**Background**
We make children's toys in our own plant, with our own toolroom and assembly lines. Our range lacks a police robot: a battery toy figure that walks, flashes, plays sounds and shoots soft darts from one arm. Children will use it on hard indoor floors, pose it, drop it and hold it while it runs. We need 100,000 a year, and the pieces must go together without adjustment.

**Goals**
- Walk forward at 25 mm/s or more with the legs stepping in turn, and stay upright.
- Flash lights in the head, chest and shoulders, and play sounds.
- Fire a dart of up to 2 g at 5 m/s or more, with no more than 0.08 J stored.
- Let each arm be posed by hand from 40 degrees behind hanging to 85 degrees in front, and stay there.
- Walk for at least 4 hours on one set of cells.

**Constraints**
- At most 250 mm tall, 210 mm wide and 450 g with cells.
- 4.5 V supply from replaceable household alkaline cells.
- Cells reached only with a tool; the cover's fastener must stay with the cover. A cell put in backwards must not make contact.
- The drive must survive a leg being held while it runs.
- A 70 N push or pull on a leg or foot, with the legs at any point of their stroke, must not break the leg or its drive.
- An arm must bear 17 N at the hand against the end of its travel.
- Darts have soft tips and are at least 57 mm long. A plain stick or rod must not cock the launcher.
- EN 71 and EN IEC 62115 apply.

# The design

**What the loads come to**

At the 450 g limit the robot weighs 4.4 N. If the moving foot drags instead of rolling, with half the weight on it and a friction of 0.5, each leg has to push with 1.1 N. The hand load of 17 N acts about 85 mm from the shoulder axis, so the shoulder's stop sees 1.4 N m. That is far more than walking needs, so the arms stay undriven and only the legs get power.

**Shuffling instead of balancing**

A robot that lifts its feet must bring its weight over one foot. With the feet's middles 66 mm apart, reaching the middle of a foot takes a shift of 33 mm to each side. Fixed legs on driven wheels would be simpler, but the legs would not step. I keep both feet on the floor and slide them in turn. Each sole has two rollers with ratchets. The foot that is pushed back grips, and the other rolls ahead.

One motor turns two cranks 180 degrees apart. Each crank pin runs on a radius of 3 mm, centred 25 mm above the hip, and drives a slot in the leg's lever. The leg swings 6.9 degrees each way, and with 84 mm from hip to ankle the foot moves 20 mm.

A rigid ankle would tilt the sole with the leg and lift one roller by 42 × sin 6.9° = 5 mm. A free ankle would let the body flop. So a levelling bar runs behind each lever, also 84 mm between its pins. The two make a parallelogram that keeps sole and torso upright. The heel is 0.7 mm off the floor and catches the robot after it leans back about 2.5 degrees.

**Cells and motor**

4.5 V means three alkaline cells in series. Walking with lights and sound takes about 0.27 A. AAA cells of about 1 Ah would last 3.7 hours at best, which is too short. AA cells of about 2 Ah give some 7 hours, so three of them lie side by side in the back.

The motor is a size 130, with 1.5 mN m stall torque and 6,800 rpm free speed at 4.5 V. A crown stage of 10:30 and spur stages of 12:36, 12:36 and 11:37 reduce it by 91. At 5,100 rpm the cranks turn at 56 rpm.

The dragging foot needs 1.1 N × 84 mm × (3/22 + 3/28) = 22 mN m at the crank. At a quarter of stall and 60% efficiency the train gives 0.375 × 91 × 0.6 = 20 mN m, and at stall 82, so the dragging case is close to easy running. A worm at about 35% would give only 12 mN m at the same motor load.

**When a child holds a leg**

A three-armed clutch inside the output gear slips at 50 mN m, before the motor stalls. A leg held at mid-stroke then feels 4 to 6 N. The output gear's teeth, 3 mm wide at module 0.5, carry 50 / 9.25 = 5.4 N, about 12 MPa with a form factor of 0.3. Acetal suits the gears, clutch, cranks and rollers, which all rub.

At a crank's dead centre the clutch cannot help. A foot load of 30 N puts 30 × 84 / 25 = 101 N on the slotted arm. Just above the hip hub that is 101 × 21 / 58.5 mm³ = 36 MPa, near the yield of moist nylon. 70 N would give about 85 MPa.

The levelling bar keeps the sole from tilting, 11.7 mm from the lever at the end of a stroke. A 70 N push at floor level, 21.6 mm below the ankle, loads it with 70 × 21.6 / 11.7 = 129 N. In moist nylon it would buckle at π² × 1,000 × 57 / 84² = 80 N. Acetal takes up little water and holds π² × 2,600 × 57 / 84² = 207 N, so the bars are acetal too. That is still too little for 70 N up under the end of the heel, 38 mm behind the ankle, which loads the bar with 70 × 38 / 11.7 = 227 N.

**Hanging the legs**

Each lever and bar hangs on a 3 mm steel cross pin held in the gear case. With the whole weight on one foot, 23 mm outside the case, one pin sees 4.4 × 23 / 2.65 = 38 MPa. A landing at ten times that is 380 MPa, so these pins are bolt steel, hardened and tempered. A push nut springs into a groove near each end of the front pin and holds the leg on.

**Arms that hold a pose**

Each shoulder pod has a hollow stub trapped between the torso halves. An O-ring in a 13 mm groove stands 16 mm across in a 15.6 mm bore, and its friction holds the arm. Ratchet clicks would hold harder but only in steps, and would wear.

A lug on the stub meets stops at 45 degrees back and 97 forward, which also keeps the lamp leads from being wound up. The 1.4 N m gives about 145 N on the lug, or 13 MPa over its 5 × 2.3 mm contact. At the ring's groove, each half of the stub works as a strip 13.7 × 4.3 mm in torsion, at about 10 MPa. The upper arms lean out 22 degrees, which brings the width over the hands to about 190 mm.

**A launcher that only its dart can cock**

A plain piston with its own latch could be cocked by any stick. Here the catch grips the dart itself. The dart's slim 3.8 mm tail passes through a ring-shaped plunger with a 4 mm hole, and its shoulder pushes the plunger back. A thinner rod passes through without cocking anything. A thicker one cannot reach the catch.

The spring has a rate of 0.27 N/mm and is compressed 18 mm. It pushes with 4.9 N and stores 0.5 × 0.27 × 18² = 44 mJ. If about 35 mJ reaches a 2 g dart, it leaves at 5.9 m/s.

**Making 100,000 a year**

The shells are ABS mouldings, most with 1.6 mm walls, split so that nearly all of them draw straight from the mould; the torso's back, the soles and the fist need slides. Stepped seams, pegs or close-fitting posts locate the halves, and 36 tapping screws hold the toy together. Levers and gear case are moulded nylon, for toughness; lenses and visor are smoked polycarbonate. Pins are headed from wire, and battery contacts are stamped from brass strip. Tyres and dart cups are soft TPE.

Motor, speaker, slide switch, LEDs, O-rings, connectors, screws and push nuts are bought.

**Leads**

One board sits on the gear case. The back, chest, head and each arm have their own plug, so every module can be wired on the bench. The motor's leads are soldered. Arm leads pass through the 4.4 mm bore of the stub in a silicone sleeve that the pod halves squeeze. Legs and forearms have no wires.

**Order of assembly and service**

Gears, pins and motor go into the left case half, then the right half closes it. Cranks and board follow, and the finished legs are pushed on until their nuts click. This chassis is screwed into the torso's back. Arms and head are laid in, the plugs pushed home and the front screwed on from behind. The user opens only the battery door. For repair, six screws free the torso front.

**Check against the brief**

- Speed: the ratchet can lose 2.3 mm and the crank slot 0.7 mm at each step, which leaves about 32 mm/s on fresh cells. To be tested, as is staying upright.
- Lights and sound: five LEDs and a 28 mm speaker are in place; the board's circuit is still to be laid out and tested.
- Dart: stored energy met at 0.044 J; speed to be tested.
- Arm travel: met, 45 degrees back and 97 forward. Holding a pose: to be tested.
- Running time: about 7 hours calculated, but below about 3.8 V the speed drops under 25 mm/s. How long the cells stay above that is to be worked out from their discharge curve, and the whole to be tested.
- Size: met, 226 mm tall and about 195 mm wide with a dart loaded. With the loaded arm raised to its stop, the dart's tip reaches about 237 mm.
- Mass: estimated at 400 g, to be weighed.
- Supply: met, 4.5 V from three AA cells.
- Battery door: met. An E-clip keeps its screw in the door.
- Reversed cell: met. Ribs stop its flat end 0.5 mm short of the contact.
- Held leg: the clutch slips except at dead centre; its life is to be tested. The force that the crank puts on a held leg near dead centre must be worked out before release.
- 70 N on a foot: missed. At dead centre the slotted arm is good for about 30 N. 70 N up under the end of the heel buckles the levelling bar. A sideways load also bends the hip pins and pulls on the push nuts. 70 N at the sole, 105 mm below the hip, puts 70 × 105 / 2.65 = 2,800 MPa on one pin, or 1,400 MPa if both share it, and tempered bolt steel yields at about 640 to 940 MPa. A stronger arm would only pass 70 × 84 / 25 = 235 N on to the crank, 4.6 mm beyond the middle of its 4.25 mm grip on the 3 mm shaft. That presses on the bore with 6 × 235 × 4.6 / (3 × 4.25²) = 120 MPa, and acetal yields at about 65. Before release, the lever needs an overload release of its own and a thicker hub, the bars must be thicker, and the hip pins must be at least 5 mm thick, which keeps a single pin at 70 × 105 / 12.3 = 600 MPa. That is too near 640, so they must also be tempered to yield near 940 MPa. Still to be worked out are the release's form and the load at which it lets go, and the room for wider hubs, case bosses and push nuts round those pins. Release, pins and nuts are then to be tested. The model still lacks the release and has the thinner hub, bars and hip pins.
- 17 N at the hand: stresses are low in the lug and stub. The torso's stops, which take the same 145 N, and the elbow are still to be calculated; to be tested.
- Dart length and tip: met, 60 mm with a soft cup. Plain rods: met.
- EN 71 and EN IEC 62115: to be tested.
- 100,000 a year without adjustment: not shown. The fits' tolerances and the line's cycle time are needed first, then a pilot run.

One more point is open: the chest and shoulder lamps have identical two-way plugs, so an assembler can swap them. The three must get different keys or numbers of ways, which the model doesn't have yet.

design.py (build123d, millimetres) builds the pieces and their assembly, and ends with product, the parts list, where each made piece names the folder of its shop programs. Its other words: bodies: what moves as one, the first standing still; joins: how the copies of a body hold; joints: a tree, each at 0 in the pose drawn; flexible: thin and springy; stops: copies that meet at the end of a range; loops: pins that close a linkage; couples: gears, screws, belts and cables; followers: pushed along until they touch; rolls: how it runs on the floor; springs: their two ends; cables: drawn only; order: each copy with the way it comes from, and how far; show: about six seconds of the product at work; set: formed after fitting; along: threaded on before the wire is fixed; beside: lies by the product; yearly: how many are made in a year; spec: the ratings, loads, sizes and flows of such a product; turn: leaves its place by turning; aside: pushed off its place meanwhile; drives: what moves each axis; tools: tool points with their payload. Part 1 of 4:

FILE: design.py
"""Walking police toy robot with a dart launcher. The robot faces -y; its own left is +x.

Every moulding is drawn with its mould opening along z. Torso, head and pods are drawn as seen from the front
(x across, y up, z forward); legs and drive as seen from the robot's left (x backward, y up, z outward).
"""
import functools
import math
from bisect import bisect
from itertools import accumulate

from build123d import *


# ---------------------------------------------------------------- sizes

# All mouldings
WALL = 1.6
RIB = 1.3
DRAFT = 1.0
PIN_DRAFT = 0.9
BORE_DRAFT = 0.6
SKIN_DRAFT = 1.5
SHUT_OFF = 3  # draft of an edge at which the mould's halves slide shut on each other
ROUND, ROOT = 0.75, 0.5  # fillets between walls, and at the roots of ribs and bosses
SUNK = 0.6  # depth of sunk panels
PAST = 0.5  # how far a room reaches past its seam
PLAY = 0.2  # on diameter, in running bores
GEAR_PLAY = 0.1  # on diameter, in the greased bores of gears, hips and ankles
FIT = 0.1  # on diameter, in locating sockets
TIGHT = 0.05  # on diameter, in press fits
PIN_D = 3  # steel shaft and pivot pins
AXLE_D = 2  # steel gear pin and roller axles
LEAD_IN = 0.3
LIP, LIP_H = 0.8, 0.8  # a seam's tongue stands so far inside the skin, and so high
DOWEL_D, DOWEL_L, DOWEL_BOSS = 2.2, 2.5, 4.6  # pegs that locate two halves

# Screw bosses, for 2.3 pan-head tapping screws
SCREW_D, SCREW_L, LONG_SCREW_L = 2.3, 8, 16
PILOT, PILOT_DEPTH, CLEAR, COUNTERBORE = 1.8, 16.5, 2.5, 4.8
POST, SHOULDER, TUBE = 4.8, 6.2, 7.2
SPIGOT, FLOOR = 1.2, 1.5  # how deep a post enters its socket; what is left under the screw's head
CLOSE, FREE = (POST + FIT, CLEAR), (5.2, 2.7)  # socket and clearance hole of a tube that locates its post, and of one that only clamps it

# Axes
HIP_Y, HIP_Z = -3, 105  # hips, ankles and cranks lie ahead of the seam, so that the body's weight always falls between lever and bar
CRANK_Z = 130
CRANK_R = 3
LEG = 84  # hip to ankle
STAY = (12.5, -6)  # the levelling bar's pins, behind and below hip and ankle
STRIDE = math.degrees(math.atan(CRANK_R / (CRANK_Z - HIP_Z)))
STEP = LEG * math.sin(math.radians(STRIDE))
ANKLE_Z = HIP_Z - LEG * math.cos(math.radians(STRIDE))
FOOT_X = 33
SHOULDER_Z = 172
ARM_RAISE = {1: 27, -1: 28}  # left and right, from hanging straight
ARM_STOPS = (-45, 97)
ELBOW = (63.5, -28.3)  # where the axes of upper arm and forearm meet, from the shoulder axis
SPLAY, BEND, ROLL = 22, 32, 36  # the upper arm leans out; the forearm bends forward and rolls out

# Torso. Rows: height, left, right, back, front, fullness of back and front
TRUNK = ((90.5, -28, 28, -22.6, 17, (4, 2.1)), (104, -30, 30, -23, 19.6, (4, 2.1)), (119, -30.2, 30.2, -23, 19.8, (3.6, 2.1)), (130, -29, 29, -20, 18.5, (3, 2)),
         (141, -32.4, 32.4, -19, 20, (3, 2.1)), (154, -35, 35, -19, 22.8, (3, 2.5)), (168, -34.2, 34.2, -19, 22.8, (3, 2.7)), (177, -32.8, 32.8, -17, 15, (3, 2.8)), (186.5, -32, 32, -14, 11.5, (3, 2.8)))
TRUNK_ENDS = ((3, "flat"), (5.5, "ridge"))
SOCKET = ((24.5, 12), (27.5, 15.2), (31, 17), (35.3, 17.8))  # round the shoulder axis: place, radius
NECK = ((171, 17), (176, 15), (181, 13.4), (186.2, 12.7))
CROTCH = 11.6
HIP_ARCH = [(20.5, 112.9, 6), (24.9, 118.8, 3), (29, 119.5, 5), (37, 121.5), (37, 85)]
ARCH = [(CROTCH, 85), (CROTCH, 106, 5), (17, 110.6, 8), *HIP_ARCH]
REAR_ARCH = [(16.5, 85), (16.5, 110, 3), *HIP_ARCH]
APRON_Z = -15.5  # behind this the pelvis is wider, for the speaker
COLLAR = [(7.5, 169.6, 16), (18.5, 174.3, 16), (26.2, 184), (26.2, 190), (15.6, 190), (14.8, 182.3, 6), (7.5, 176.2, 9)]
YOKE, YOKE_Z = [(15.9, 175), (15.9, 189.7, 1.2), (30.3, 187, 2.5), (30.3, 175)], -13.4  # behind the seam the shoulders rise towards the neck
STRAP = [(30, 180), (30, 185.8), (15, 189.6)]  # and ahead of it the collar does
SHIELD = [(2.2, 141.5), (9.3, 147.5, 8), (12, 156.5, 12), (10.3, 165.3), (19.6, 175.5)]
FLANK = [(16.8, 129), (18.6, 137.5, 6), (28, 142, 10), (38, 150), (38, 129)]
FLANK_KNOB = (134.5, 3.6, 33)  # height, radius, reach
BELT = (126.2, 129.4)
PELVIS_PLATE = [(36, 124.5), (36, 119.6), (12.8, 118.2, 1.5), (9.5, 99, 10), (6.5, 93.2, 3)]
CROTCH_PLATE = [(8.4, 124), (6.2, 111), (5, 95.3, 3.5)]
BUCKLE = [(4.2, 128.2, 1.5), (6.6, 124.5, 2), (5.3, 115.3, 1), (0, 111.8, 1)]
BADGE = [(5.2, 125.6, 1.3), (1.5, 118.6, 1.3)]
GRILLE_Y, GRILLE_PITCH = 104, 3.1  # three studs on the crotch plate
LENS_Y, LENS_D, LENS_SEAT = 156.6, 14, 19
LENS_RIM, LENS_TAB = 1.2, (2.4, 1.2)  # the lens's wall; width and length of the tab that takes its gate through the seat
TORSO_SCREWS = [(hand * x, y) for x, y in ((23, 123), (26.9, 153), (26.2, 183)) for hand in (1, -1)]
TORSO_PILOT = TORSO_SCREWS[2]  # this post and the stepped seam locate the halves
CASE_RIBS = (146.5, 175.5)
LUG_SCREW, LUG_FACES, LUG_HALF, LUG_END = (13.6, 161), (2.4, 5.4), 4.5, 16.6  # the gear case's lugs: screw, front and seat behind the seam, half height, reach
TORSO_LIPS = ((3.5, 10, 85, 95), (27.6, 35, 121, 128.5), (31.2, 40, 147.8, 153.5))  # stretches of the seam that are stepped

# Battery well for three AA cells (IEC LR6, 14.5 x 50.5 at most)
CELL_D, CELL_L, CELL_PITCH = 14.3, 50.3, 14.7
STRIP, COIL_L, COIL_D, COIL_WIRE = 0.3, 3.6, 4.8, 0.45
WELL_X, WELL_LOW, WELL_FLOOR, WELL_RIM, WELL_WALL = 22.1, 127.8, -13.4, -29.8, 1.5
WELL_TOP = WELL_LOW + CELL_L + COIL_L + 2 * STRIP
CELL_Z = WELL_FLOOR - 7.3
DOOR, DOOR_SCREW, DOOR_TABS, DOOR_TAB, DOOR_RIB = 1.5, (0, 123.2), (-7.35, 7.35), 3, 3.4  # thickness, screw, places and reach of the tabs, depth of the ribs
CAPTIVE_D, CAPTIVE_L, CAPTIVE_NECK = 2.5, 8, (1.9, 4.5)  # the door's M2.5 screw; its neck carries an E-clip
CLIP, NUT, NUT_Z = (4.5, 0.5), (5, 2), WELL_RIM + 5  # DIN 6799 1.9: outside, thickness; ISO 4032 M2.5: across flats, height; the nut's seat
NUT_KEEPER = (3.2, 0.5)  # the gear case's blade behind the nut: its height, and its gap to the screw's tip
CONTACT_W, CONTACT_H, TAIL_W, TAIL_L, TAIL_BEND = 5.8, 12.5, 2, (1.3, 4.2), 0.25  # the long tails are bent over behind the floor
GUARD, GUARD_H = 0.8, 8.8  # ribs beside each plus contact let only the cell's pip reach it: how far they stand off the wall, and off the floor

# The switch's knob stands out of the left flank
SPEAKER_D, SPEAKER_Y, SPEAKER_SEAT = 28, 107.1, -20.2
SWITCH = (8.5, 3.7, 3.5)  # slide switch SS12: length, width, height
SWITCH_AT, SWITCH_TRAVEL, SWITCH_LEVER = (23, 139, -3.6), 2, (2, 1.5, 4)
KNOB, KNOB_REACH = (4.4, 3.6), 34.3
LAMP_D, LEAD_D, LEAD_BEND = 3, 0.8, 2.8

# Head
HELMET = ((186.8, -13.8, 13.8, -13, 14.6, 2.2), (194, -17.9, 17.9, -16.5, 16.6, 2.2), (203, -19.6, 19.6, -19.5, 18, 2.2), (224.4, -18.3, 18.3, -18.5, 18, 2.05))
HELMET_ENDS = ((3.5, "flat"), (19, "dome"))
BROW = ((209.4, -16.3, 16.3, -1, 18.5, 2.6), (216, -14.8, 14.8, -1, 17.3, 2.6))
VISOR = [(15.9, 207.3), (16.8, 202.8), (13.6, 197), (12.9, 193.6), (3.8, 192), (2.8, 193.2)]
CREST = [(9.6, 215), (5, 223), (5, 230)]
CHIN, CHIN_PANEL = [(2.7, 192.9), (4.7, 187.3)], [(1.7, 191.8), (2.9, 188.6)]
JAW = [(14.6, 196.5), (13.9, 192.6), (3.8, 190.9)]  # the rim under the visor
HEAD_LIPS = ((-25, 25, 189.5, 230),)
EAR_Y, EAR = 207.2, ((0, 17), (7.4, 17), (7.1, 20.2), (5.9, 21.2), (4.3, 21.4), (3.6, 20.7), (0, 20.3))
NECK_D, NECK_FLANGE, NECK_KEY = 19, 21.4, 3
HEAD_SCREWS = [(-7.5, 213.5), (7.5, 213.5)]
EYES, EYE_SEAT = [(-6, 200.5), (6, 200.5)], 9.5

# Shoulder pod and upper arm, from the shoulder axis
POD = ((-25, 33, 46.5, -22, 22, 2.4), (-10, 33, 52.5, -24.5, 24.5, 2.5), (3, 33, 57.5, -25, 25, 2.6), (23.5, 33.5, 58.5, -25, 25, 2.6))
POD_ENDS = ((17, "dome"), (20, "dome"))
POD_FACE = 35.7
CAP = ((-1.5, 47, 60, -13, 13, 2.2), (9, 46, 62.5, -15, 15, 2.2), (18.5, 46, 62.5, -15, 15, 2.2))
CAP_ENDS = ((5, "dome"), (9, "dome"))
POD_LENS = [(39, 15.8, 6), (53.6, 15.8, 6.4), (51.6, -1, 30), (46, -15.8, 2.6), (41.3, -15.8, 2.6), (38.8, -2, 30)]
POD_RINGS = ((46, 8, 5), (45.2, -1.6, 4), (43.9, -9.6, 2.6))  # place and radius
POD_SCREWS = [(52.8, 5.5), (42.2, -14.5)]  # the upper one pins the upper arm
STUB_D, STUB_BORE, STUB_FLANGE, STUB_END = 15.3, 4.4, 19, 30.3  # thick-walled, as its halves carry the torque against the stops
STUB_LUG, LUG_X = [(-4, 6.2), (-13.2, 4.9)], (29, 31.5)  # the lug that meets the torso's stops: root and tip (up, half depth), and its sides
BRAKE_RING, BRAKE_X = (13, 1.5), 33.6  # O-ring that holds the arm's pose
SLEEVE, SLEEVE_X, SLEEVE_GRIP = (2, 3), (27, 39), 2.6  # silicone sleeve round the lamp's leads: bore and outside; its ends; the hole that squeezes it
POD_LAMP = (*POD_RINGS[1][:2], 19)  # where the lamp's flange seats
POD_SEAT, POD_WINDOW = 16.6, (41.7, 48.6, -7, 11, 3.3)  # the floor behind the lens and its opening
POD_GATE = (44.2, 47.2, 14, 16.3, 0.5)  # the opening under the lens's gate

# Upper arm: x backward, y up from the elbow. Rows: place, front, back, inner side, outer side, fullness
UPPER_ARM = ((-9, -1, 10.8, -4.6, 10, 2.3), (5, -3.8, 10.4, -4.6, 10.8, 2.3), (17, -5, 7.6, -4.2, 10.4, 2.3), (28, -6, 6, -3.6, 9.2, 2.3), (40, -6, 6, -3.4, 8.4, 2.3))
ARM_WALL, ARM_HALF = 2.2, 6.4  # thick, as the whole arm hangs on it
ARM_DOWELS = [(2, 10), (0.5, 25)]
WEB, WEB_END = (-4, 5, 15.4, 30, 4.2), -10.6  # from the upper arm into the pod
ELBOW_R, ELBOW_KEY, ELBOW_FLANGE = 14.3, 9.3, 11  # the disc behind the forearm

# Forearms: x up, y along them. Profiles: place, radius
REAR = 10
FOREARM = ((REAR, 13.9), (14, 16), (21, 17.7), (30, 18.2), (42, 17.2), (55, 15))
CUFF = ((49.3, 15), (51, 17), (53.8, 17.5), (56.2, 16.5), (57.6, 14.4))
SPINE = [(-1, 11), (3.3, 11), (3.9, 42.5), (1.9, 44.5), (1.9, 51), (-1, 51)]  # the raised strip on the left one: across, along
GUN = ((REAR, 13.9), (14, 16), (21, 17.7), (29, 18.2), (39, 17.9), (50, 16.6), (57.5, 15.6), (60.5, 14.7))
GUN_EDGE = 1.4  # the cuff's front is rounded off
GUN_BAND = [(-25, 47.5), (13, 46.8), (15.4, 40), (16.4, 30), (25, 30), (25, 53.3), (-25, 53.3)]
HUMP = [(12, 22), (19.6, 25), (21.6, 29), (21.6, 39), (20.4, 40), (22.3, 41.8), (19.4, 54), (15, 57.5), (10, 57.5)]
HUMP_Z = 5.6
HUMP_STEP, HUMP_STEP_Z = [(10, 38), (19.4, 39.5), (17.2, 54.6), (10, 56)], 7.6  # the wider plinth under its front
PIVOT_BOSS, FAIRING = (17, 31.4), [(14.6, 31.4), (18.9, 31.4), (17.4, 24), (14.6, 24)]
GUN_RIM = [(16, 36), (17.4, 36), (18, 45), (17.3, 47.6), (16, 48.4)]  # the bevelled edge of the armour behind the cuff: radius, place
DISC_Y, DISC = 29, ((0, 16), (6.2, 16), (5.7, 19.3), (5.1, 19.8), (4.2, 19.8), (3.7, 19), (0, 19))
FOREARM_SCREWS = [(-9.4, 41.5), (-12, 19), (9, 18.5)]  # the two at the elbow clamp its key from both sides
FOREARM_DOWEL = (11.5, 48)  # this peg and the stepped seam locate the halves
FOREARM_LIPS = {False: ((-25, 25, 13, 48),), True: ((-25, 0, 13, 46), (0, 25, 13, 21.5))}  # left, and right with the launcher
WRIST = (10.8, 8.4)  # half sizes of the fist's neck
FINGER = [(62, -8.2), (68.4, -10.4, 2.5), (74.4, -8.2, 3), (77, 0, 6), (74.8, 7.2, 3), (68.4, 10.2, 2.5), (62, 8.2)]  # along the forearm, outward
PALM = [(57.7, 0), (58.2, -8.9, 1), (65.5, -9, 2), (67, 0), (66.2, 10.9, 2), (58.2, 9.6, 1)]
THUMB = [(5.5, 59, 1.5), (12.4, 59, 2), (13, 68, 3), (9, 72.3, 2), (2, 72.3, 2), (2, 67.3, 2), (6, 66, 1)]  # up, along the forearm
FINGER_PITCH = 5.9
FINGER_PADS = ((69, 72.8), (73.9, 75.5))  # the raised plates of a finger's segments, along the forearm

# Launcher and dart
MUZZLE_Y, MUZZLE_R, MUZZLE_FIN = 71, (12, 11.3), 8.4
DART_L, DART_D, DART_IN = 60, 5, 33  # length with its cup, shaft, depth in the muzzle
DART_NOSE, DART_KNOB, DART_SLIM = 2.1, 2.6, 13  # from the tail: the end of its lead-in, of its knob, and of its slim part
DART_TAIL, DART_NECK, DART_HEAD = 3.8, 2.4, 3  # diameters
CUP_D, CUP_L, CUP_SLEEVE = 18, 13, 6.4
TAIL_Y = MUZZLE_Y - DART_IN
GATE_Y, GATE = TAIL_Y + DART_KNOB, 1.6
BORE = DART_D + 0.4
STROKE = 17
BREECH_Y = GATE_Y + GATE + 0.2
SPRING_SEAT = BREECH_Y + 1
PLUNGER_Y = TAIL_Y + DART_SLIM  # the dart's shoulder bears on the plunger's face
PLUNGER_FLOOR = PLUNGER_Y - 0.8
PLUNGER_D, PLUNGER_L = 7.9, 4.5
BARREL_BORE, BARREL_D = (8.55, 8.1), 10.8  # at its rear and front; outside
LAUNCH_SPRING = (6, 0.45)  # outside, wire
BUTTON_Y, BUTTON, BUTTON_TOP, TRIGGER_TRAVEL = 34, (4.4, 5), 24.8, 2
BRIDGE_X, CATCH_SEAT, CATCH_SPRING = (12.4, 14.4), 6.4, (4, 0.35)
SPARE_DARTS = (((-76.7, -97.2), 27), ((-73.2, -93.2), 43.5))

# Legs. Rows: height, front, back, inner side, outer side, fullness
SEAM = (34.4, -0.08)
THIGH = ((70.6, -22.2, 17, 12.4, 44.3, 2.5), (82, -20, 17, 12.4, 44.3, 2.5), (97, -16.8, 16, 12.4, 42.5, 2.6), (118.5, -13.8, 13.8, 12.4, 39, 2.6))
THIGH_ENDS = ((1.6, "flat"), (13.5, "dome"))
KNEE = ((62, -17.5, 15.5, 15.4, 41.8, 2.6), (77, -18.5, 15.5, 15.4, 41.8, 2.6))
SHIN = ((27, -17, 22, 11.8, 54, 2.5), (37, -17, 21.5, 12, 52.5, 2.5), (46, -17.3, 20, 12.6, 48.5, 2.5), (55, -18.3, 18.5, 14.2, 43, 2.6), (68.4, -22.3, 16.5, 13.7, 43.5, 2.6))
SHIN_ENDS = (None, (3.5, "flat"))
THIGH_PLATE = [(-6.5, 111.5, 3), (6, 111.5, 3), (9, 81, 4), (-7.5, 79.5, 4)]
SHIN_LINES = ([(-25, 51.8), (-10, 52.3), (25, 50.5)], [(-25, 38), (-15, 40.6), (-3, 43.5), (25, 43)])
KNEE_DISC, KNEE_R, KNEE_FACES = (2.5, 68.8), 6.6, (10.4, 46.3)
ANKLE_DISC, ANKLE_R, ANKLE_FACE, ANKLE_GAP = (1, 23.8), 12.3, 24.2, 19.2  # face and gap from the foot's middle
SKIRT = [(-30, 39), (-16, 37, 6), (-11, 30.3, 2), (13, 30.3, 3), (19, 33.5, 4), (30, 34), (30, 5), (-30, 5)]
HIP_WINDOW = [(HIP_Y - 6.2, 125), (HIP_Y - 6.2, 99.5, 3), (4, 94.3, 3), (13.3, 94.3, 3), (13.3, 104, 3), (HIP_Y + 6.2, 109, 2), (HIP_Y + 6.2, 125)]
LEG_SCREWS = [(-11.8, 48.6), (16.7, 40)]
LEVER_PEGS, PEG_TIP = [(HIP_Y, 88), (HIP_Y, 53)], 26.8  # the thigh's long screw goes into the upper peg and clamps the lever
HUB_END, LEVER_ARM, BLADE, FORK = 12, (15.6, 18.4), (28.5, 31.5), 12  # from the robot's middle; fork: half the ankle hubs
CRANK_PIN, LEVER_W, SLOTTED_W, BAR_W = 5, 8.4, 11.2, 4.8
LEVER_WEB, BAR_FACE = 21.5, 24.5  # how far the lever's flanges and the levelling bar reach inward
PUSH_NUT, HIP_GROOVE = (8, 0.25, 1.1), (2.6, 32.15, 32.95)  # holds a leg on: outside, thickness, height; its groove in the hip pin: diameter, sides

# Feet. Rows: place from the ankle, sides, underside, top, fullness
SOLE_Z, SOLE_LOW = 8.8, 0.7  # the heel is low and long enough to catch the robot when it leans back
SOLE_WALL = 1.4
SHOE = ((-42, -26, 26, 0, 26, 2), (-16, -26.5, 26.5, 0, 31, 2), (0, -26, 26, 0, 33, 2), (37, -23.5, 23.5, 0, 30, 2.2))
SHOE_ENDS = ((24, "dome"), (18, "dome"))
SCOOP = [(-17.5, 38), (-12.8, 11, 11), (14.8, 11, 11), (19.5, 38)]  # for the ankle discs
TOE_BAND = [(7.5, -19.5), (17, -20.3), (22, -17), (30, -13), (30, -20), (23, -24), (16.5, -26.6), (8, -28.8)]
TOE_PLATE = [(8.1, -28.5), (6.8, -35.5, 1.5)]
INSTEP = (7.4, -19.8, -11)
FOOT_WINDOW = (14, -9.4, 14.5)
FOOT_SCREWS = [(0, -35), (-15.2, 21), (15.2, 21)]
ROLLERS, ROLLER_D, ROLLER_W, TYRE_SEAT, TYRE_W = (-24, 18), 14, 18, 10, 6
ROLLER_PLAY, ROLLER_GATES = 0.15, 1.7  # on its axle; radius of the gates on its hub
RATCHET_TEETH, RATCHET_R = 19, (5.3, 6.3)
PAWL_AT, PAWL_D = (7.5, 6.5), 2.4  # from its roller's axle
PAWL_LIFT, PAWL_BACK = 14, (-4.6, 2.6, 3)  # it clears the teeth at 7 degrees and meets a rib of the foot at this; the round of its back
AXLE_L, ANKLE_PIN_L = 22, 30

# Drive: module 0.5, crown 10:30, then 12:36, 12:36 and 11:37 back and forth between two axes
MODULE, SHIFT, BACKLASH = 0.5, 0.25, 0.1
PINION_TEETH, CROWN_TEETH, STAGE, LAST_STAGE = 10, 30, (12, 36), (11, 37)
CENTRES = MODULE * sum(STAGE) / 2
LEAN = math.degrees(math.asin(HIP_Y / CENTRES))  # of the line from the crankshaft up to the gear pin
LAY_Z = CRANK_Z + CENTRES * math.cos(math.radians(LEAN))
MOTOR_X, MOTOR_Z = -1, LAY_Z + 12.2  # size 130 motor: its axis and its front
MOTOR_D, MOTOR_FLATS, MOTOR_L, MOTOR_SHAFT, MOTOR_TAGS = 20, 15, 25, (2, 8), 7.6
MOTOR_BOSS, MOTOR_TAIL = (6, 1.6), (10, 2)  # its front and rear bosses: diameter, length
CASE_X, CASE_WALL, CASE_HALF = 10, 1.4, 11.7
CASE_TOP = MOTOR_Z + MOTOR_L + 1.6
CASE = [(-7.2, 97, 3), (13.2, 94.6, 3), (13.2, 104, 8), (CASE_HALF, 112, 8), (CASE_HALF, CASE_TOP), (-CASE_HALF, CASE_TOP), (-CASE_HALF, 143, 6), (-14.5, 135.5, 8), (-14.5, 124, 8), (-7.2, 111, 6)]
CASE_SCREWS = [(0, 114.5), (-8.4, MOTOR_Z - 3.2), (8.4, MOTOR_Z - 3.2)]
SHAFT_L, SHAFT_FLAT, CRANK_SEAT = 29, 0.5, CASE_X + 0.25  # a flat at each end keys its crank, which stops where the flat ends
HIP_PIN_L, HIP_COLLAR, GEAR_PIN_L = 68, (4.8, 2), 23  # the collar is shut in between the case's halves
BOARD, BOARD_X, BOARD_AT, BOARD_HOLES = (18, 34, 1), 18, (2, 160), ((1.5, 13), (1.5, -12.5))  # screw, then peg
BOARD_FIXINGS = [(BOARD_AT[0] + x, BOARD_AT[1] + y) for x, y in BOARD_HOLES]
MOTOR_PADS, PAD_PITCH = (7.2, 12.5), 3  # plus is the lower one
SOCKETS = {"back": (-11.5, 4), "chest": (-4.6, 2), "right shoulder": (1, 2), "left shoulder": (6.6, 2), "head": (12.8, 3)}  # along the board's front edge: place, ways
WAY_PITCH, SOCKET_L, SOCKET_H, SOCKET_PINS, PLUG_OUT = 1.25, 5.5, 3.5, 4.45, 1  # Molex PicoBlade 53048 and 51021
SHAFT_PROUD = 0.8  # of the pinion, whose gates then clear the crown gear's small teeth
PINION_Z = (MOTOR_Z - MOTOR_SHAFT[1] + SHAFT_PROUD, MOTOR_Z - 2.2)  # pressed on until the shaft's end meets the floor of a recess in the anvil
CROWN_FACE = MOTOR_X - MODULE * (PINION_TEETH / 2 + SHIFT + 1.35)  # the gears lie along z as they do across the case
GEAR_END = CASE_X - CASE_WALL - 0.15
SECOND_GEAR, THIRD_GEAR, OUTPUT_GEAR = (-2.6, -0.1, 4.3), (2.8, 4.3, GEAR_END), 5.45  # faces of wheel and pinion, clear of the clutch's gates with all end play taken up
THRUST_D, END_PLAY = 7.8, 0.15  # the second gear's shoulder, and its gap to the third gear's wheel
HIP_PINS = [(HIP_Y, HIP_Z), (HIP_Y + STAY[0], HIP_Z + STAY[1])]
CROWN_BACK = CROWN_FACE - 1.5
VESTIGE = 0.5  # the most that is left of a gate
PINION_GATES, RIM_GATES = 1.8, 7.45  # radii of the gates on the third gear and the output gear, which the left case half clears

# Slip clutch in the output gear: three acetal arms that let go at 0.05 N m either way
CLUTCH_HUB, CLUTCH_W, CLUTCH_ARM, CLUTCH_ROOT = 6, 2, (4.9, 6.2), -87  # hub, width, inner and outer radius of an arm, degrees from its nose to its spoke
CLUTCH_RIM, CLUTCH_BITE, CLUTCH_NOTCHES, SLIP = 6.75, 0.4, 12, 0.05
CLUTCH_RAMP, CLUTCH_BACK = 60, 23  # a notch's steep flank pulls the arm in walking; its flat one pushes the arm the other way round, and so does not wedge it
COLLAR_D, COLLAR_END = 3.6, OUTPUT_GEAR + 2.2  # the crankshaft's knurled collar, on which the clutch is pressed


# ---------------------------------------------------------------- drawing aids


def tan(degrees):
    return math.tan(math.radians(degrees))


def polar(radius, degrees):
    return radius * math.cos(math.radians(degrees)), radius * math.sin(math.radians(degrees))


def section(y, x0, x1, seam, high, n, tilt):
    """Half of a superellipse from x0 to x1 on the seam, high above it. n: 2 an ellipse, 3 full. It leans in by the draft."""
    x, wide = (x0 + x1) / 2, (x1 - x0) / 2
    lean = min(tan(SKIN_DRAFT) * abs(high), 0.6 * wide)
    turns = [k * math.pi / 200 for k in range(201)]
    rise = [math.sin(t) ** (2 / n) if 0 < k < 200 else 0 for k, t in enumerate(turns)]
    fine = [Vector(x + (wide - lean * r) * math.copysign(abs(math.cos(t)) ** (2 / n), math.cos(t)), y + tilt * abs(high) * r, seam + high * r) for t, r in zip(turns, rise)]
    run = [0, *accumulate((b - a).length for a, b in zip(fine, fine[1:]))]
    spots = [(bisect(run, s := run[-1] * k / 12) - 1, s) for k in range(1, 12)]
    points = [fine[0], *(fine[i] + (fine[i + 1] - fine[i]) * ((s - run[i]) / (run[i + 1] - run[i])) for i, s in spots), fine[-1]]
    ways = [Vector(-lean, way * tilt * abs(high), way * high).normalized() * (run[-1] / 12) for way in (1, -1)]
    return Edge.make_spline(points, ways, parameters=list(range(13)), scale=False)


def between(rows, y):
    k = min(max(bisect([r[0] for r in rows], y), 1), len(rows) - 1)
    a, b = rows[k - 1], rows[k]
    return [u + (v - u) * (y - a[0]) / (b[0] - a[0]) for u, v in zip(a, b)]


def faired(rows):
    """Many rows on a fair curve that starts and ends at the given ones and rounds off the corners between them."""
    for _ in range(5):
        cuts = [[u + (v - u) * t for u, v in zip(a, b)] for a, b in zip(rows, rows[1:]) for t in (0.25, 0.75)]
        rows = [rows[0], *cuts[1:-1], rows[-1]]
    return rows


def closed(row, left, how, inset):
    """A row that lies so far from an end which closes over a depth: as a "dome", a "ridge" that keeps most of its width, or "flat" with an edge of that radius."""
    if not how or left >= (depth := max(how[0] - inset, 1)):
        return row
    y, x0, x1, high, n = row
    x, f = (x0 + x1) / 2, 0.12 + 0.88 * math.sqrt(max(1 - (1 - left / depth) ** 2, 0))
    fx, fz, edge = {"dome": (f, f, 0), "ridge": (0.75 + 0.25 * f, f, 0), "flat": (1, 1, depth * (1 - f))}[how[1]]
    return [y, x + (x0 - x) * fx + edge, x + (x1 - x) * fx - edge, high * fz - edge, n]


def even(rows):
    """Rows at even steps along the outline."""
    run = [0, *accumulate(math.hypot(b[0] - a[0], max(abs(v - u) for u, v in zip(a[1:4], b[1:4]))) for a, b in zip(rows, rows[1:]))]
    count = min(max(round(run[-1] / 3.5), 14), 30)
    return [between([[s, *r] for s, r in zip(run, rows)], run[-1] * k / count)[1:] for k in range(count + 1)]


@functools.cache
def body(rows, side, inset=0, start=None, end=None, seam=(0, 0)):
    """The half of a smooth solid on that side of its seam, lofted along y over rows (y, x0, x1, z0, z1, n) and set in by inset.
    The seam lies at z = seam[0] + seam[1] * y; a body that is set in reaches a little past it. start, end: see closed; None cuts square."""
    level = lambda y: seam[0] + seam[1] * y
    rows = faired([(y, x0, x1, abs((z1 if side > 0 else z0) - level(y)), n[side > 0] if isinstance(n, tuple) else n) for y, x0, x1, z0, z1, n in rows])
    low, top, fine = rows[0][0] + inset, rows[-1][0] - inset, []
    for k in range(201):
        y = low + (top - low) * (1 - math.cos(k * math.pi / 200)) / 2
        a, r, b = (between(rows, y + d) for d in (-1, 0, 1))
        r[1:4] = [r[i] + inset * math.hypot(1, (b[i] - a[i]) / 2) * (1 if i == 1 else -1) for i in (1, 2, 3)]
        fine.append(closed(closed(r, y - low, start, inset), top - y, end, inset))
    past, middle, reach = PAST * (inset > 0), (low + top) / 2, (top - low) / 2
    ribs = [section(y, x0, x1, level(y) - side * past, side * (high + past), n, tan(DRAFT) * (middle - y) / reach) for y, x0, x1, high, n in even(fine)]
    skin = Shell.make_loft([Wire([rib]) for rib in ribs]).face()
    rims = skin.edges().sort_by(lambda e: abs(e.position_at(0).Y - e.position_at(1).Y))
    chords = [Edge.make_line(e @ 0, e @ 1) for e in rims[:2]]
    solid = Solid(Shell([skin, *(Face(Wire([e, c])) for e, c in zip(rims, chords)), Face(Wire([*rims[2:], *chords]))]))
    return solid if solid.volume > 0 else Solid(solid.wrapped.Reversed())


def outline(points, z=0, inset=0):
    """A closed wire at height z through corners (x, y) or (x, y, radius), set in by inset."""
    area = sum(a[0] * b[1] - a[1] * b[0] for a, b in zip(points, [*points[1:], points[0]]))
    points = list(points if area > 0 else points[::-1])
    corners = []
    for a, b, c in zip([points[-1], *points], points, [*points[1:], points[0]]):
        p = Vector(b[0], b[1], z)
        u, v = (p - Vector(a[0], a[1], z)).normalized(), (Vector(c[0], c[1], z) - p).normalized()
        turn = math.atan2(u.cross(v).Z, u.dot(v))
        inward = Vector(0, 0, 1).cross(u + v).normalized()
        p += inward * inset / math.cos(turn / 2)
        r = math.copysign(max(b[2] - math.copysign(1, turn) * inset, 0.2), turn) if len(b) > 2 else 0
        corners.append((p - u * r * math.tan(turn / 2), p + inward * r * (1 / math.cos(turn / 2) - 1), p + v * r * math.tan(turn / 2)))
    edges = []
    for (a, m, b), (c, _, _) in zip(corners, [*corners[1:], corners[0]]):
        edges += [Edge.make_line(b, c)] if a == b else [Edge.make_three_point_arc(a, m, b), Edge.make_line(b, c)]
    return Wire(edges)


def prism(points, z0, z1, draft=DRAFT, inset=0):
    """An outline drawn from z0 to z1; it narrows on its way by the draft (and widens by a negative one)."""
    return Solid.make_loft([outline(points, z0, inset), outline(points, z1, inset + tan(draft) * abs(z1 - z0))], ruled=True)


def oblong(x0, x1, y0, y1, r=0):
    return [(x, y, r) if r else (x, y) for x, y in ((x0, y0), (x1, y0), (x1, y1), (x0, y1))]


def both(points):
    """A symmetric outline from its half at +x."""
    return [*points, *((-p[0], *p[1:]) for p in reversed(points) if p[0])]


def flipped(points):
    return [(-p[0], *p[1:]) for p in points]


def turned(profile, at=(0, 0), way="z"):
    """A profile of (radius, height) revolved about an axis along z through at, or about x or y."""
    axis = Axis.Z if way == "z" else Axis.X if way == "x" else Axis.Y
    spot = {"z": lambda r, h: (r, 0, h), "x": lambda r, h: (h, r, 0), "y": lambda r, h: (r, h, 0)}[way]
    return Solid.revolve(Face(Wire.make_polygon([spot(r, h) for r, h in profile])), 360, axis).moved(Pos(*at))


def peg(d, z0, z1, at=(0, 0), draft=PIN_DRAFT):
    """A round post or core pin, d across at z0; it narrows towards z1 by the draft (and widens by a negative one)."""
    return turned([(0, z0), (d / 2, z0), (d / 2 - tan(draft) * abs(z1 - z0), z1), (0, z1)], at)


def halved(solid, side, points=None, inset=0, draft=DRAFT):
    """What lies on that side of z = 0 and within a drafted outline."""
    return solid & prism(points or oblong(-300, 300, -300, 300), -side * PAST * (inset > 0), side * 40, draft, inset)


@functools.cache
def barrel(profile, side, inset=0, way="y", at=(0, 0)):
    """The half on that side of z = 0 of a smooth solid of revolution about y or x, with drafted ends; profile: (place, radius)."""
    near = [(profile[max(k - 1, 0)], profile[min(k + 1, len(profile) - 1)]) for k in range(len(profile))]
    rows = [(s, r - inset * math.hypot(1, (b[1] - a[1]) / (b[0] - a[0]))) for (s, r), (a, b) in zip(profile, near)]
    spot = (lambda s, r: Vector(0, s, -side * r)) if way == "y" else (lambda s, r: Vector(s, 0, -side * r))
    rim = Wire.make_polygon([spot(*rows[-1]), spot(rows[-1][0], 0), spot(rows[0][0], 0), spot(*rows[0])], close=False)
    whole = Solid.revolve(Face(Wire([Edge.make_spline([spot(*r) for r in rows]), *rim.edges()])), 360, Axis.Y if way == "y" else Axis.X)
    ends = profile[0][0] + 0.05, profile[-1][0] - 0.05
    return halved(whole, side, oblong(-50, 50, *ends) if way == "y" else oblong(*ends, -50, 50), inset).moved(Pos(*at))


def disc(radius, a, b, side, way="y"):
    """The half on that side of z = 0 of a disc from a to b along y or x, with drafted faces."""
    whole = turned([(0, a - 1), (radius, a - 1), (radius, b + 1), (0, b + 1)], way=way)
    return halved(whole, side, oblong(-50, 50, a, b) if way == "y" else oblong(a, b, -50, 50))


def raised(points, skin, z0, z1):
    """A raised panel: what lies within an outline and inside the solid skin."""
    return prism(points, z0, z1) & skin


def sunk(points, skin, z0, z1):
    """The cutter of a sunk panel: what lies within an outline and outside the solid skin."""
    return prism(points, z0, z1, -DRAFT) - skin


def block(x0, x1, y0, y1, z0, z1):
    return prism(oblong(x0, x1, y0, y1), z0, z1, 0)


def rib(x0, x1, y0, y1, tip, root):
    """A rib, or the blade of steel that leaves a slot: of that size at its tip, and thicker towards its root."""
    return prism(oblong(x0, x1, y0, y1), tip, root, -DRAFT)


def rod(d, a, b):
    return Solid.make_cylinder(d / 2, (Vector(b) - Vector(a)).length, Plane(a, z_dir=Vector(b) - Vector(a)))


def post(at, tip, root, shoulder=None):
    """The boss that a screw cuts its thread in; from the shoulder on it is thick enough to clamp a plate."""
    way, slope = math.copysign(1, root - tip), tan(PIN_DRAFT)
    seat = tip + way * SPIGOT if shoulder is None else shoulder
    step = [] if shoulder is None else [(SHOULDER / 2, seat)]
    nose, wide = POST / 2 - (tan(BORE_DRAFT) * abs(seat - tip) if step else 0), (SHOULDER if step else POST) / 2 + slope * abs(root - seat)
    deep = min(abs(root - tip) - 0.1, PILOT_DEPTH)
    pilot = [(0, root), (0, tip + way * deep), (PILOT / 2 - tan(BORE_DRAFT) * deep, tip + way * deep), (PILOT / 2, tip)]
    return turned([(nose - 0.3, tip), (nose, tip + way * 0.3), (POST / 2, seat), *step, (wide, root), *pilot], at)


def flared(d, start, waist, end, at=(0, 0)):
    """The cutter of a long bore along z: d across over its waist (from, to), and wider by its draft towards start and end."""
    rim = [(d / 2 + tan(BORE_DRAFT) * (waist[0] - start), start), (d / 2, waist[0]), (d / 2, waist[1]), (d / 2 + tan(BORE_DRAFT) * (end - waist[1]), end)]
    return turned([(0, start), *dict.fromkeys(rim), (0, end)], at)


def eased(d, mouth, end, at=(0, 0)):
    """The cutter of a plain bore along z, with a lead-in at its mouth."""
    way, r = math.copysign(LEAD_IN, end - mouth), d / 2
    return turned([(0, mouth - way), (r + 2 * LEAD_IN, mouth - way), (r, mouth + way), (r, end), (0, end)], at)


def dowel(at, root):
    """A peg that stands out past the seam."""
    tip, r = -math.copysign(DOWEL_L, root), DOWEL_D / 2
    return turned([(0, tip), (r - LEAD_IN, tip), (r, tip + math.copysign(LEAD_IN, root)), (r, 0), (r + tan(BORE_DRAFT) * abs(root), root), (0, root)], at)


def dowel_socket(at, root):
    return peg(DOWEL_BOSS, 0, root, at, -PIN_DRAFT) - eased(DOWEL_D + FIT, 0, math.copysign(DOWEL_L + 0.5, root), at)


def seam_band(form, stretches, outer, inner, z0, z1):
    """A band from z0 to z1 that follows the seam of form(1, inset) between two insets, within stretches (x0, x1, y0, y1)."""
    slab = lambda inset, more: Solid.extrude(form(1, inset).faces().filter_by(Plane.XY).sort_by(Axis.Z)[0].moved(Pos(0, 0, PAST + z0 - more)), (0, 0, z1 - z0 + 2 * more))
    band = slab(outer, 0) - slab(inner, 1)
    return [solid for stretch in stretches for solid in (band & block(*stretch, -9, 9)).solids()]


def tongue(form, stretches):
    """The inner half of the wall stands on past the seam, into the other half's rebate."""
    return seam_band(form, stretches, LIP, WALL - 0.03, -LIP_H, 0.2)


def rebate(form, stretches, grown=0):
    return seam_band(form, [(x0 - 0.3 - grown, x1 + 0.3 + grown, y0 - 0.3 - grown, y1 + 0.3 + grown) for x0, x1, y0, y1 in stretches], LIP - FIT - grown, WALL + 0.2 + grown, -LIP_H - FIT - grown, 0.2)


def pin_slot(d, y, z, mouth, length, draft=0):
    """The cutter of a U-shaped seat for a pin along x at (y, z); it opens so far along z."""
    r, floor = d / 2, z - math.copysign(d / 2, mouth)
    lip = r + tan(draft) * (r + abs(mouth))
    return prism([(y - lip, z + mouth), (y - r, floor, r - 0.02), (y + r, floor, r - 0.02), (y + lip, z + mouth)], -length / 2, length / 2, 0).moved(Plane.YZ.location)


def screw_way(at, mouth, out, nose=0, fit=CLOSE):
    """The cutter of a screw tube that ends at mouth: a socket for the post (unless a nose goes on past the mouth), the clearance hole and the counterbore."""
    way = math.copysign(1, out - mouth)
    start, a, b = mouth - way * (nose + 0.01), mouth + way * SPIGOT, mouth + way * (SPIGOT + FLOOR)
    socket, hole, bore = (d / 2 for d in (*fit, COUNTERBORE))
    lead = [(hole + tan(PIN_DRAFT) * nose, start)] if nose else [(socket, start), (socket, a)]
    return turned([(0, start), *lead, (hole, a), (hole, b), (bore, b), (bore + tan(PIN_DRAFT) * abs(out - b), out), (0, out)], at)


def screw_tube(at, mouth, out):
    return peg(TUBE, mouth, out, at, -PIN_DRAFT)


def blended(solid, feature, radius, mode=Mode.ADD, longer=0):
    """A solid with a feature added to it, or a room with one left standing in it, and a fillet along those edges between them that are longer than given."""
    with BuildPart() as blend:
        add(solid)
        add(feature, mode=mode)
        fillet([edge for edge in new_edges(solid, feature, combined=blend.part) if edge.length > longer], radius)
    return blend.part


def footed(boss, z, way=1):
    """A rib or boss that stands on a flat floor at z (or hangs from it: way -1), with the fillet at its root and a pad that lies in the floor."""
    box = boss.bounding_box()
    return blended(block(box.min.X - 1, box.max.X + 1, box.min.Y - 1, box.max.Y + 1, z - way * 0.6, z), boss, ROOT)


def shell(outside, room, inside, proud=(), seam=Plane.XY, side=1, openings=()):
    """A half shell: the room and the openings are taken out of it but for the ribs and bosses inside. The proud ones also stand out past the seam."""
    with BuildPart() as core:
        add([room, *openings])
        if inside or proud:
            add([*inside, *proud], mode=Mode.SUBTRACT)
    with BuildPart() as half:
        add(outside)
        add(core.part, mode=Mode.SUBTRACT)
        if tips := [tip for boss in proud for tip in (boss - seam * block(-300, 300, -300, 300, 0, side * 300)).solids()]:
            add(tips)
    return half.part

# ---------------------------------------------------------------- torso


def trunk(side, inset=0):
    return body(TRUNK, side, inset, *TRUNK_ENDS)


def torso_form(side, inset=0, middle=None):
    """Chest, waist and pelvis (the plain trunk, unless given as middle) with the neck and both shoulder sockets."""
    sockets = SOCKET, tuple((-x, r) for x, r in SOCKET[::-1])
    with BuildPart() as form:
        add(middle or trunk(side, inset))
        add([barrel(NECK, side, inset), *(barrel(s, side, inset, "x", (0, SHOULDER_Z)) for s in sockets)])
    return form.part


def torso_trim(side):
    """What stands proud on both halves: the belt and the knobs on the flanks."""
    y, r, reach = FLANK_KNOB
    knobs = [halved(turned([(0, hand * (reach - 4)), (r, hand * (reach - 4)), (r - 0.5, hand * (reach - 0.6)), (r - 1.3, hand * (reach - 0.1)), (0, hand * reach)], (0, y), "x"), side) for hand in (1, -1)]
    return [raised(oblong(-36, 36, *BELT), trunk(side, -1), 0, side * 26), *knobs]


def knob_dishes(grown=0):
    y, r, reach = FLANK_KNOB
    return [rod(r + grown, (hand * (reach - 0.7 - grown), y, 0), (hand * 60, y, 0)) for hand in (1, -1)]


def torso_lips():
    return [(*sorted((hand * x0, hand * x1)), y0, y1) for x0, x1, y0, y1 in TORSO_LIPS for hand in (1, -1)]


def arm_stops(side):
    """Each lies flat against the lug of an arm at one end of its swing, just outside the stub's flange."""
    root, tip = (Vector(y, side * z).rotate(Axis.Z, -ARM_STOPS[side > 0]) for y, z in STUB_LUG)
    near, far = (root + (tip - root) * k for k in (0.46, 1.5))
    top = near.X + (2.1 if side > 0 else 0.8)  # the rear one thickens by its slope
    corners = [(SHOULDER_Z + y, z) for y, z in ((near.X, near.Y), (far.X, far.Y), (top + 0.4, side * 26), (top, near.Y))]
    bar = prism(corners, -40, 40, 0).moved(Plane.YZ.location)
    return [bar & rib(*sorted((hand * (LUG_X[0] + 0.2), hand * (STUB_END + 2.2))), 150, 190, 0, side * 26) for hand in (1, -1)]


def shoulder_pads(side):
    """The sockets' end walls are thicker round the arms' stubs, and so is the ridge of the shoulders."""
    ridge = rib(-25, 25, TRUNK[-1][0] - 1.8, 190, 0, side * 26)
    return [ridge, *(rib(*sorted((hand * (STUB_END + 1.75), hand * (SOCKET[-1][0] - 1.3))), SHOULDER_Z - 11, SHOULDER_Z + 11, 0, side * 26) for hand in (1, -1))]


def torso_bores():
    """The seats of both arms and of the head."""
    return [*(rod(STUB_D + 0.3, (hand * STUB_END, SHOULDER_Z, 0), (hand * 40, SHOULDER_Z, 0)) for hand in (1, -1)), rod(NECK_D + 0.2, (0, NECK[-1][0] - 3.2, 0), (0, 195, 0))]


def lever_keepers(side):
    """Fins on the lowest screw bosses keep the levers' slotted arms on the crank pins."""
    x, y = TORSO_SCREWS[0]
    return [rib(*sorted((hand * (LEVER_ARM[1] + 0.4), hand * (x - 2))), y - RIB / 2, y + RIB / 2, 0, side * 26) for hand in (1, -1)]


def hip_arches(side):
    arch = ARCH if side > 0 else REAR_ARCH
    return [prism(points, -side, side * 32, -DRAFT) for points in (arch, flipped(arch))]


def case_cradle(y):
    """A rib that holds the gear case back and sideways, with a flared mouth."""
    gap, tip = oblong(-CASE_X - 0.1, CASE_X + 0.1, y - 2, y + 2), CASE_HALF - 2
    return rib(-CASE_X - 2.5, CASE_X + 2.5, y - RIB / 2, y + RIB / 2, tip, 26) - prism(gap, CASE_HALF + 0.1, 0, -DRAFT) - prism(gap, tip + 1.2, tip - 0.5, -40)


def hip_pin_notch(grown=0):
    return pin_slot(PIN_D + 1.6 + grown, HIP_Z, -HIP_Y, -5, 2 * HUB_END + 1, SHUT_OFF)


def lens_tab(length, grown=0):
    """A stretch of the chest lens's rim that goes on below it."""
    r, half = LENS_D / 2, LENS_TAB[0] / 2 + grown
    return block(r - LENS_RIM - grown, LENS_D, -half, half, -length, 0) & peg(LENS_D + 2 * grown, -length, 0, draft=0)


def make_torso_front():
    with BuildPart() as skin:
        add(torso_form(1))
        add([sunk(panel, trunk(1, SUNK), -1, 26) for panel in (FLANK, flipped(FLANK))], mode=Mode.SUBTRACT)
        add(sunk(both(SHIELD), trunk(1, SUNK), 13, 26), mode=Mode.SUBTRACT)
        add([raised(both(COLLAR), trunk(1, -1), 0, 26), raised(both(PELVIS_PLATE), trunk(1, -0.6), 0, 26), *torso_trim(1)])
        add(raised(both(COLLAR), Solid.make_loft([outline(both(STRAP)), outline(both(STRAP), 9.5).moved(Pos(0, -4.6))], ruled=True), 0, 26))
        add(raised(both(CROTCH_PLATE), trunk(1, -1.2), 16, 26))
        add(prism(both(BUCKLE), 18, 21.6, 10))
        add([prism(both(BADGE), 21, 22.3, 20), *(prism(oblong(-2.8, 2.8, y - 1.4, y + 1.4, 0.5), 19, 21.1, 8) for y in (GRILLE_Y + k * GRILLE_PITCH for k in (-1, 0, 1)))])
    x, y, z = SWITCH_AT
    inside = [
        peg(LENS_D + 3, LENS_SEAT - 1.4, 26, (0, LENS_Y), -PIN_DRAFT),
        *shoulder_pads(1), *arm_stops(1), *lever_keepers(1),
        *(rib(*sorted((hand * (CASE_X + 0.35), hand * (HUB_END - 0.25))), 88, HIP_Z + 4.8, 0, 26) for hand in (1, -1)),  # sides of the crotch
        *map(case_cradle, CASE_RIBS),
        rib(x, x + SWITCH[2] - 0.3, y - RIB / 2, y + RIB / 2, z + SWITCH[0] / 2 + 0.1, 26),  # holds the switch down
    ]
    with BuildPart() as front:
        add(shell(skin.part, torso_form(1, WALL), inside, [post(at, -SPIGOT, 26) for at in TORSO_SCREWS]))
        add(tongue(trunk, torso_lips()))
        add(hip_arches(1), mode=Mode.SUBTRACT)
        add([*torso_bores(), *knob_dishes(), hip_pin_notch()], mode=Mode.SUBTRACT)
        add(turned([(0, 15), (LAMP_D / 2 + 0.05, 15), (LAMP_D / 2 + 0.05, LENS_SEAT), (LENS_D / 2 + 0.15, LENS_SEAT), (LENS_D / 2 + 0.25, 26), (0, 26)], (0, LENS_Y)), mode=Mode.SUBTRACT)
        add(lens_tab(2, 0.15).moved(Pos(0, LENS_Y, LENS_SEAT)), mode=Mode.SUBTRACT)
    return front.part


def well_outline(grown=0):
    return oblong(-WELL_X - grown, WELL_X + grown, WELL_LOW - grown, WELL_TOP + grown, 1 + grown)


def door_ear(grown=0):
    return [(-3.2 - grown, WELL_LOW + 2), (-3.2 - grown, DOOR_SCREW[1] - 3 - grown, 3 + grown), (3.2 + grown, DOOR_SCREW[1] - 3 - grown, 3 + grown), (3.2 + grown, WELL_LOW + 2)]


def nut_pocket(grown=0):
    return prism([tuple(Vector(*DOOR_SCREW) + Vector(*polar((NUT[0] - TIGHT) / math.sqrt(3), 60 * k)))[:2] for k in range(6)], NUT_Z - grown, -17, -BORE_DRAFT, -grown)


def clip_room():
    """Under the door's ear; it is open downward, where the E-clip is pushed on and a fingernail lifts the door."""
    r, y = CLIP[0] / 2 + 0.35, DOOR_SCREW[1]
    return prism([(-r, y - 8), (r, y - 8), (r, y + r, r - 0.1), (-r, y + r, r - 0.1)], WELL_RIM + DOOR + 1.2, -32, -DRAFT)

def cell_guards():
    """A cell put in backwards stands on these with its flat end, half a millimetre short of the contact."""
    near = CONTACT_W / 2 + 0.25
    ends = [(k * CELL_PITCH, *((WELL_LOW, 1) if k == 0 else (WELL_TOP, -1))) for k in (-1, 0, 1)]
    return [rib(*sorted((x + hand * near, x + hand * (near + RIB))), *sorted((end - way * 0.6, end + way * GUARD)), WELL_FLOOR - GUARD_H, WELL_FLOOR + 0.3) for x, end, way in ends for hand in (1, -1)]


def contact_seats():
    """The well's fillet is left out where a contact stands on the floor."""
    half = CONTACT_W / 2 + 0.2
    return [prism(oblong(k * CELL_PITCH - half, k * CELL_PITCH + half, WELL_LOW, WELL_TOP), WELL_FLOOR, WELL_FLOOR - 2 * ROUND, -DRAFT) for k in (-1, 0, 1)]


def case_seat(hand):
    """On the well's floor: the post that a lug of the gear case is screwed to, and two braced cheeks that pass the body's weight to that lug."""
    x, y, floor = hand * LUG_SCREW[0], LUG_SCREW[1], WELL_FLOOR + 1
    span = lambda way, a, b: sorted((y + way * a, y + way * b))
    cheeks = [rib(*sorted((hand * (CASE_X + 0.4), hand * LUG_END)), *span(way, LUG_HALF + FIT, LUG_HALF + FIT + WALL), -LUG_FACES[0] + 0.4, floor) for way in (1, -1)]
    braces = [rib(x - RIB / 2, x + RIB / 2, *span(way, a, b), tip, floor) for way in (1, -1) for a, b, tip in ((1.8, LUG_HALF + 1, -LUG_FACES[1]), (LUG_HALF + 1, 14, -LUG_FACES[1] - 1.4))]
    return footed(post((x, y), -LUG_FACES[1], floor) + cheeks + braces, WELL_FLOOR + WELL_WALL)


def door_slots():
    return [block(x - 2.7, x + 2.7, WELL_TOP - 0.5, WELL_TOP + DOOR_TAB + 1, WELL_RIM + DOOR - 0.1, WELL_RIM + DOOR + 1.8) for x in DOOR_TABS]


def back_notches(grown=0):
    """They open to the seam: ahead of the apron that holds the speaker, for the head's key, and for the switch's knob."""
    x, y, z = SWITCH_AT
    notches = [
        *((oblong(*sorted((hand * (CROTCH - APRON_Z * tan(SHUT_OFF)), hand * 17.5)), 80, 100), APRON_Z, SHUT_OFF) for hand in (1, -1)),
        (oblong(-NECK_KEY / 2 - 0.1, NECK_KEY / 2 + 0.1, NECK[-1][0] - 2.4, 195), -NECK_D / 2 - 1.4, DRAFT),
        (oblong(x + SWITCH[2] + 1, 40, y - KNOB[1] / 2 - 0.2, y + KNOB[1] / 2 + 0.2), z - (KNOB[0] + SWITCH_TRAVEL) / 2 - 0.3, SHUT_OFF),
    ]
    return [prism(points, floor - grown, 1, -draft, -grown) for points, floor, draft in notches]


def yoke_hollows(grown=0):
    hollow = [(17.8, 179.5), (17.8, 187.6, 0.6), (21.6, 186.9, 0.6), (21.6, 179.5)]
    return [prism(points, YOKE_Z + 1.8 - grown, 1, -DRAFT, -grown) for points in (hollow, flipped(hollow))]


def well_block(grown, radius):
    """The battery well, grown by its wall, with the edges of its floor rounded."""
    with BuildPart() as well:
        add(prism(well_outline(grown), WELL_FLOOR + grown, -32, -DRAFT))
        fillet(well.faces().sort_by(Axis.Z)[-1].edges(), radius)
    return well.part


def well_body():
    """The battery well as it stands inside the back, on a fillet that runs out just under the wall's face."""
    room = blended(trunk(-1, WALL - 0.05), well_block(WELL_WALL, WELL_WALL + ROUND), ROUND, Mode.SUBTRACT)
    return prism(well_outline(WELL_WALL + 2), WELL_FLOOR + WELL_WALL + 0.7, -32, 0) - room


def tube_webs():
    """They fill the cleft between the well's rounded edge and each screw tube that touches it."""
    (x0, y0), (x1, y1) = TORSO_SCREWS[0], TORSO_SCREWS[2]
    spans = (x0 - 3.2, x0 + 0.2, y0 + 1.5, WELL_LOW + 0.5), (WELL_X - 0.5, x1, y1 - 2.6, y1 + 2.6)
    return [rib(*sorted((hand * a, hand * b)), *ends, WELL_FLOOR + WELL_WALL - 0.2, -26) for a, b, *ends in spans for hand in (1, -1)]


def make_torso_back():
    with BuildPart() as skin:
        add(torso_form(-1, middle=blended(trunk(-1), prism(well_outline(1.4), WELL_RIM + DOOR, -6, -DRAFT), ROUND)))
        add([sunk(panel, trunk(-1, SUNK), 1, -26) for panel in (oblong(27.5, 38, 129, 146), oblong(-38, -27.5, 129, 146))], mode=Mode.SUBTRACT)
        add([prism(YOKE, 0, YOKE_Z, SKIN_DRAFT), prism(flipped(YOKE), 0, YOKE_Z, SKIN_DRAFT), *torso_trim(-1)])
        add(prism(door_ear(1), WELL_RIM + DOOR, -20.5, -DRAFT))
        add(prism(oblong(-12, 12, WELL_TOP - 1, WELL_TOP + DOOR_TAB, 1), WELL_RIM, -9, -DRAFT))  # the hood over the door's tabs
    x, y, z = SWITCH_AT
    r, tubes = SPEAKER_D / 2, [screw_tube(at, 0, -32) for at in TORSO_SCREWS]
    inside = [
        well_body(), *tube_webs(),
        *shoulder_pads(-1), *arm_stops(-1), *lever_keepers(-1), case_seat(1), case_seat(-1),
        turned([(r - 2.2, -26), (r - 2, SPEAKER_SEAT), (r + 0.1, SPEAKER_SEAT), (r + 0.1, SPEAKER_SEAT + 2.4), (r + 1.2, SPEAKER_SEAT + 2.4), (r + 1.45, -26)], (0, SPEAKER_Y)),
        rib(x - 1.4, x + SWITCH[2] - 0.4, y - 3.3, y + 3.3, 0, -26),  # cradle of the switch
        *tubes[4:],  # these two stand in the shoulders' corners
    ]
    with BuildPart() as back:
        add(shell(skin.part, torso_form(-1, WALL, blended(trunk(-1, WALL), Compound(tubes[:4]), ROUND, Mode.SUBTRACT)), inside, side=-1))
        add(rebate(trunk, torso_lips()), mode=Mode.SUBTRACT)
        add([*hip_arches(-1), *back_notches(), *yoke_hollows(), *knob_dishes()], mode=Mode.SUBTRACT)
        add([*torso_bores(), *(screw_way(at, 0, -32, fit=CLOSE if at == TORSO_PILOT else FREE) for at in TORSO_SCREWS)], mode=Mode.SUBTRACT)
        # Battery well with its ribs, the slots of the contacts and the door's seat
        add([well_block(0, ROUND), *contact_seats(), clip_room(), peg(CAPTIVE_D + PLAY, -32, NUT_Z + 1, DOOR_SCREW, 0), nut_pocket(), *door_slots()], mode=Mode.SUBTRACT)
        add(cell_guards())
        add([footed(rib(k * CELL_PITCH - 0.5, k * CELL_PITCH + 0.5, WELL_LOW + 8, WELL_TOP - 8, WELL_FLOOR - 3.4, WELL_FLOOR + 0.3), WELL_FLOOR, -1) for k in (-0.5, 0.5)])
        add([block(k * CELL_PITCH - (TAIL_W + PLAY) / 2, k * CELL_PITCH + (TAIL_W + PLAY) / 2, end, end + way * (STRIP + 0.15), WELL_FLOOR - 0.01, WELL_FLOOR + 2) for k in (-1, 0, 1) for end, way in ((WELL_LOW, 1), (WELL_TOP, -1))], mode=Mode.SUBTRACT)
        # The switch's pocket and the slot of its pins
        add(rib(x - 0.05, x + SWITCH[2], y - SWITCH[1] / 2 - 0.05, y + SWITCH[1] / 2 + 0.05, z - SWITCH[0] / 2 - 0.05, 1), mode=Mode.SUBTRACT)
        add(rib(x - 2, x + 1, y - 0.6, y + 0.6, z - SWITCH[0] / 2 + 0.5, 1), mode=Mode.SUBTRACT)
        # Sound holes
        add([peg(2.3, SPEAKER_SEAT, -26, (a, SPEAKER_Y + b), 0) for ring in range(4) for k in range(max(6 * ring, 1)) for a, b in [polar(3.5 * ring, 60 * k / max(ring, 1))]], mode=Mode.SUBTRACT)
    return back.part


def make_battery_door():
    """It lies on the well's rim. Ribs between and beside the cells stiffen it and locate it in the well."""
    under, half = WELL_RIM + DOOR, WELL_X + 1.4
    with BuildPart() as door:
        add([prism(oblong(-half, half, WELL_LOW - 1.4, WELL_TOP + 0.1, 1.5), WELL_RIM, under, 0), prism(door_ear(), WELL_RIM, under, 0)])
        add([block(x - 2.5, x + 2.5, WELL_TOP - 3, WELL_TOP + DOOR_TAB - 0.2, under, under + 1.2) for x in DOOR_TABS])
        add([rib(x - 0.45, x + 0.45, WELL_LOW + 2, WELL_TOP - 2, under + DOOR_RIB, under) for x in (*DOOR_TABS, 0.45 - WELL_X, WELL_X - 0.45)])
        add([block(-8, 8, y, y + 1.2, WELL_RIM - 0.5, WELL_RIM) for y in (WELL_LOW + 4 + 2.6 * k for k in range(4))])  # grip
        add(peg(CAPTIVE_D + PLAY, WELL_RIM - 1, WELL_RIM + 3, DOOR_SCREW, 0), mode=Mode.SUBTRACT)
    return door.part


def contact_outline(cells, long=TAIL_L[1]):
    """A leg for each cell, with a tail into the well's floor; the last tail is the long one. Two legs are joined above the guard ribs."""
    w, t, middles = CONTACT_W / 2, TAIL_W / 2, [CELL_PITCH * (k - (cells - 1) / 2) for k in range(cells)]
    legs = [[(x - w, 0, 0.5), (x - t, 0), (x - t, -end), (x + t, -end), (x + t, 0), (x + w, 0, 0.5)] for x, end in zip(middles, (TAIL_L[0], long)[-cells:])]
    arch = [(middles[0] + w, GUARD_H + 0.4, 0.5), (middles[-1] - w, GUARD_H + 0.4, 0.5), *legs[-1]] if cells > 1 else []
    return [*legs[0], *arch, (middles[-1] + w, CONTACT_H, 1.5), (middles[0] - w, CONTACT_H, 1.5)]
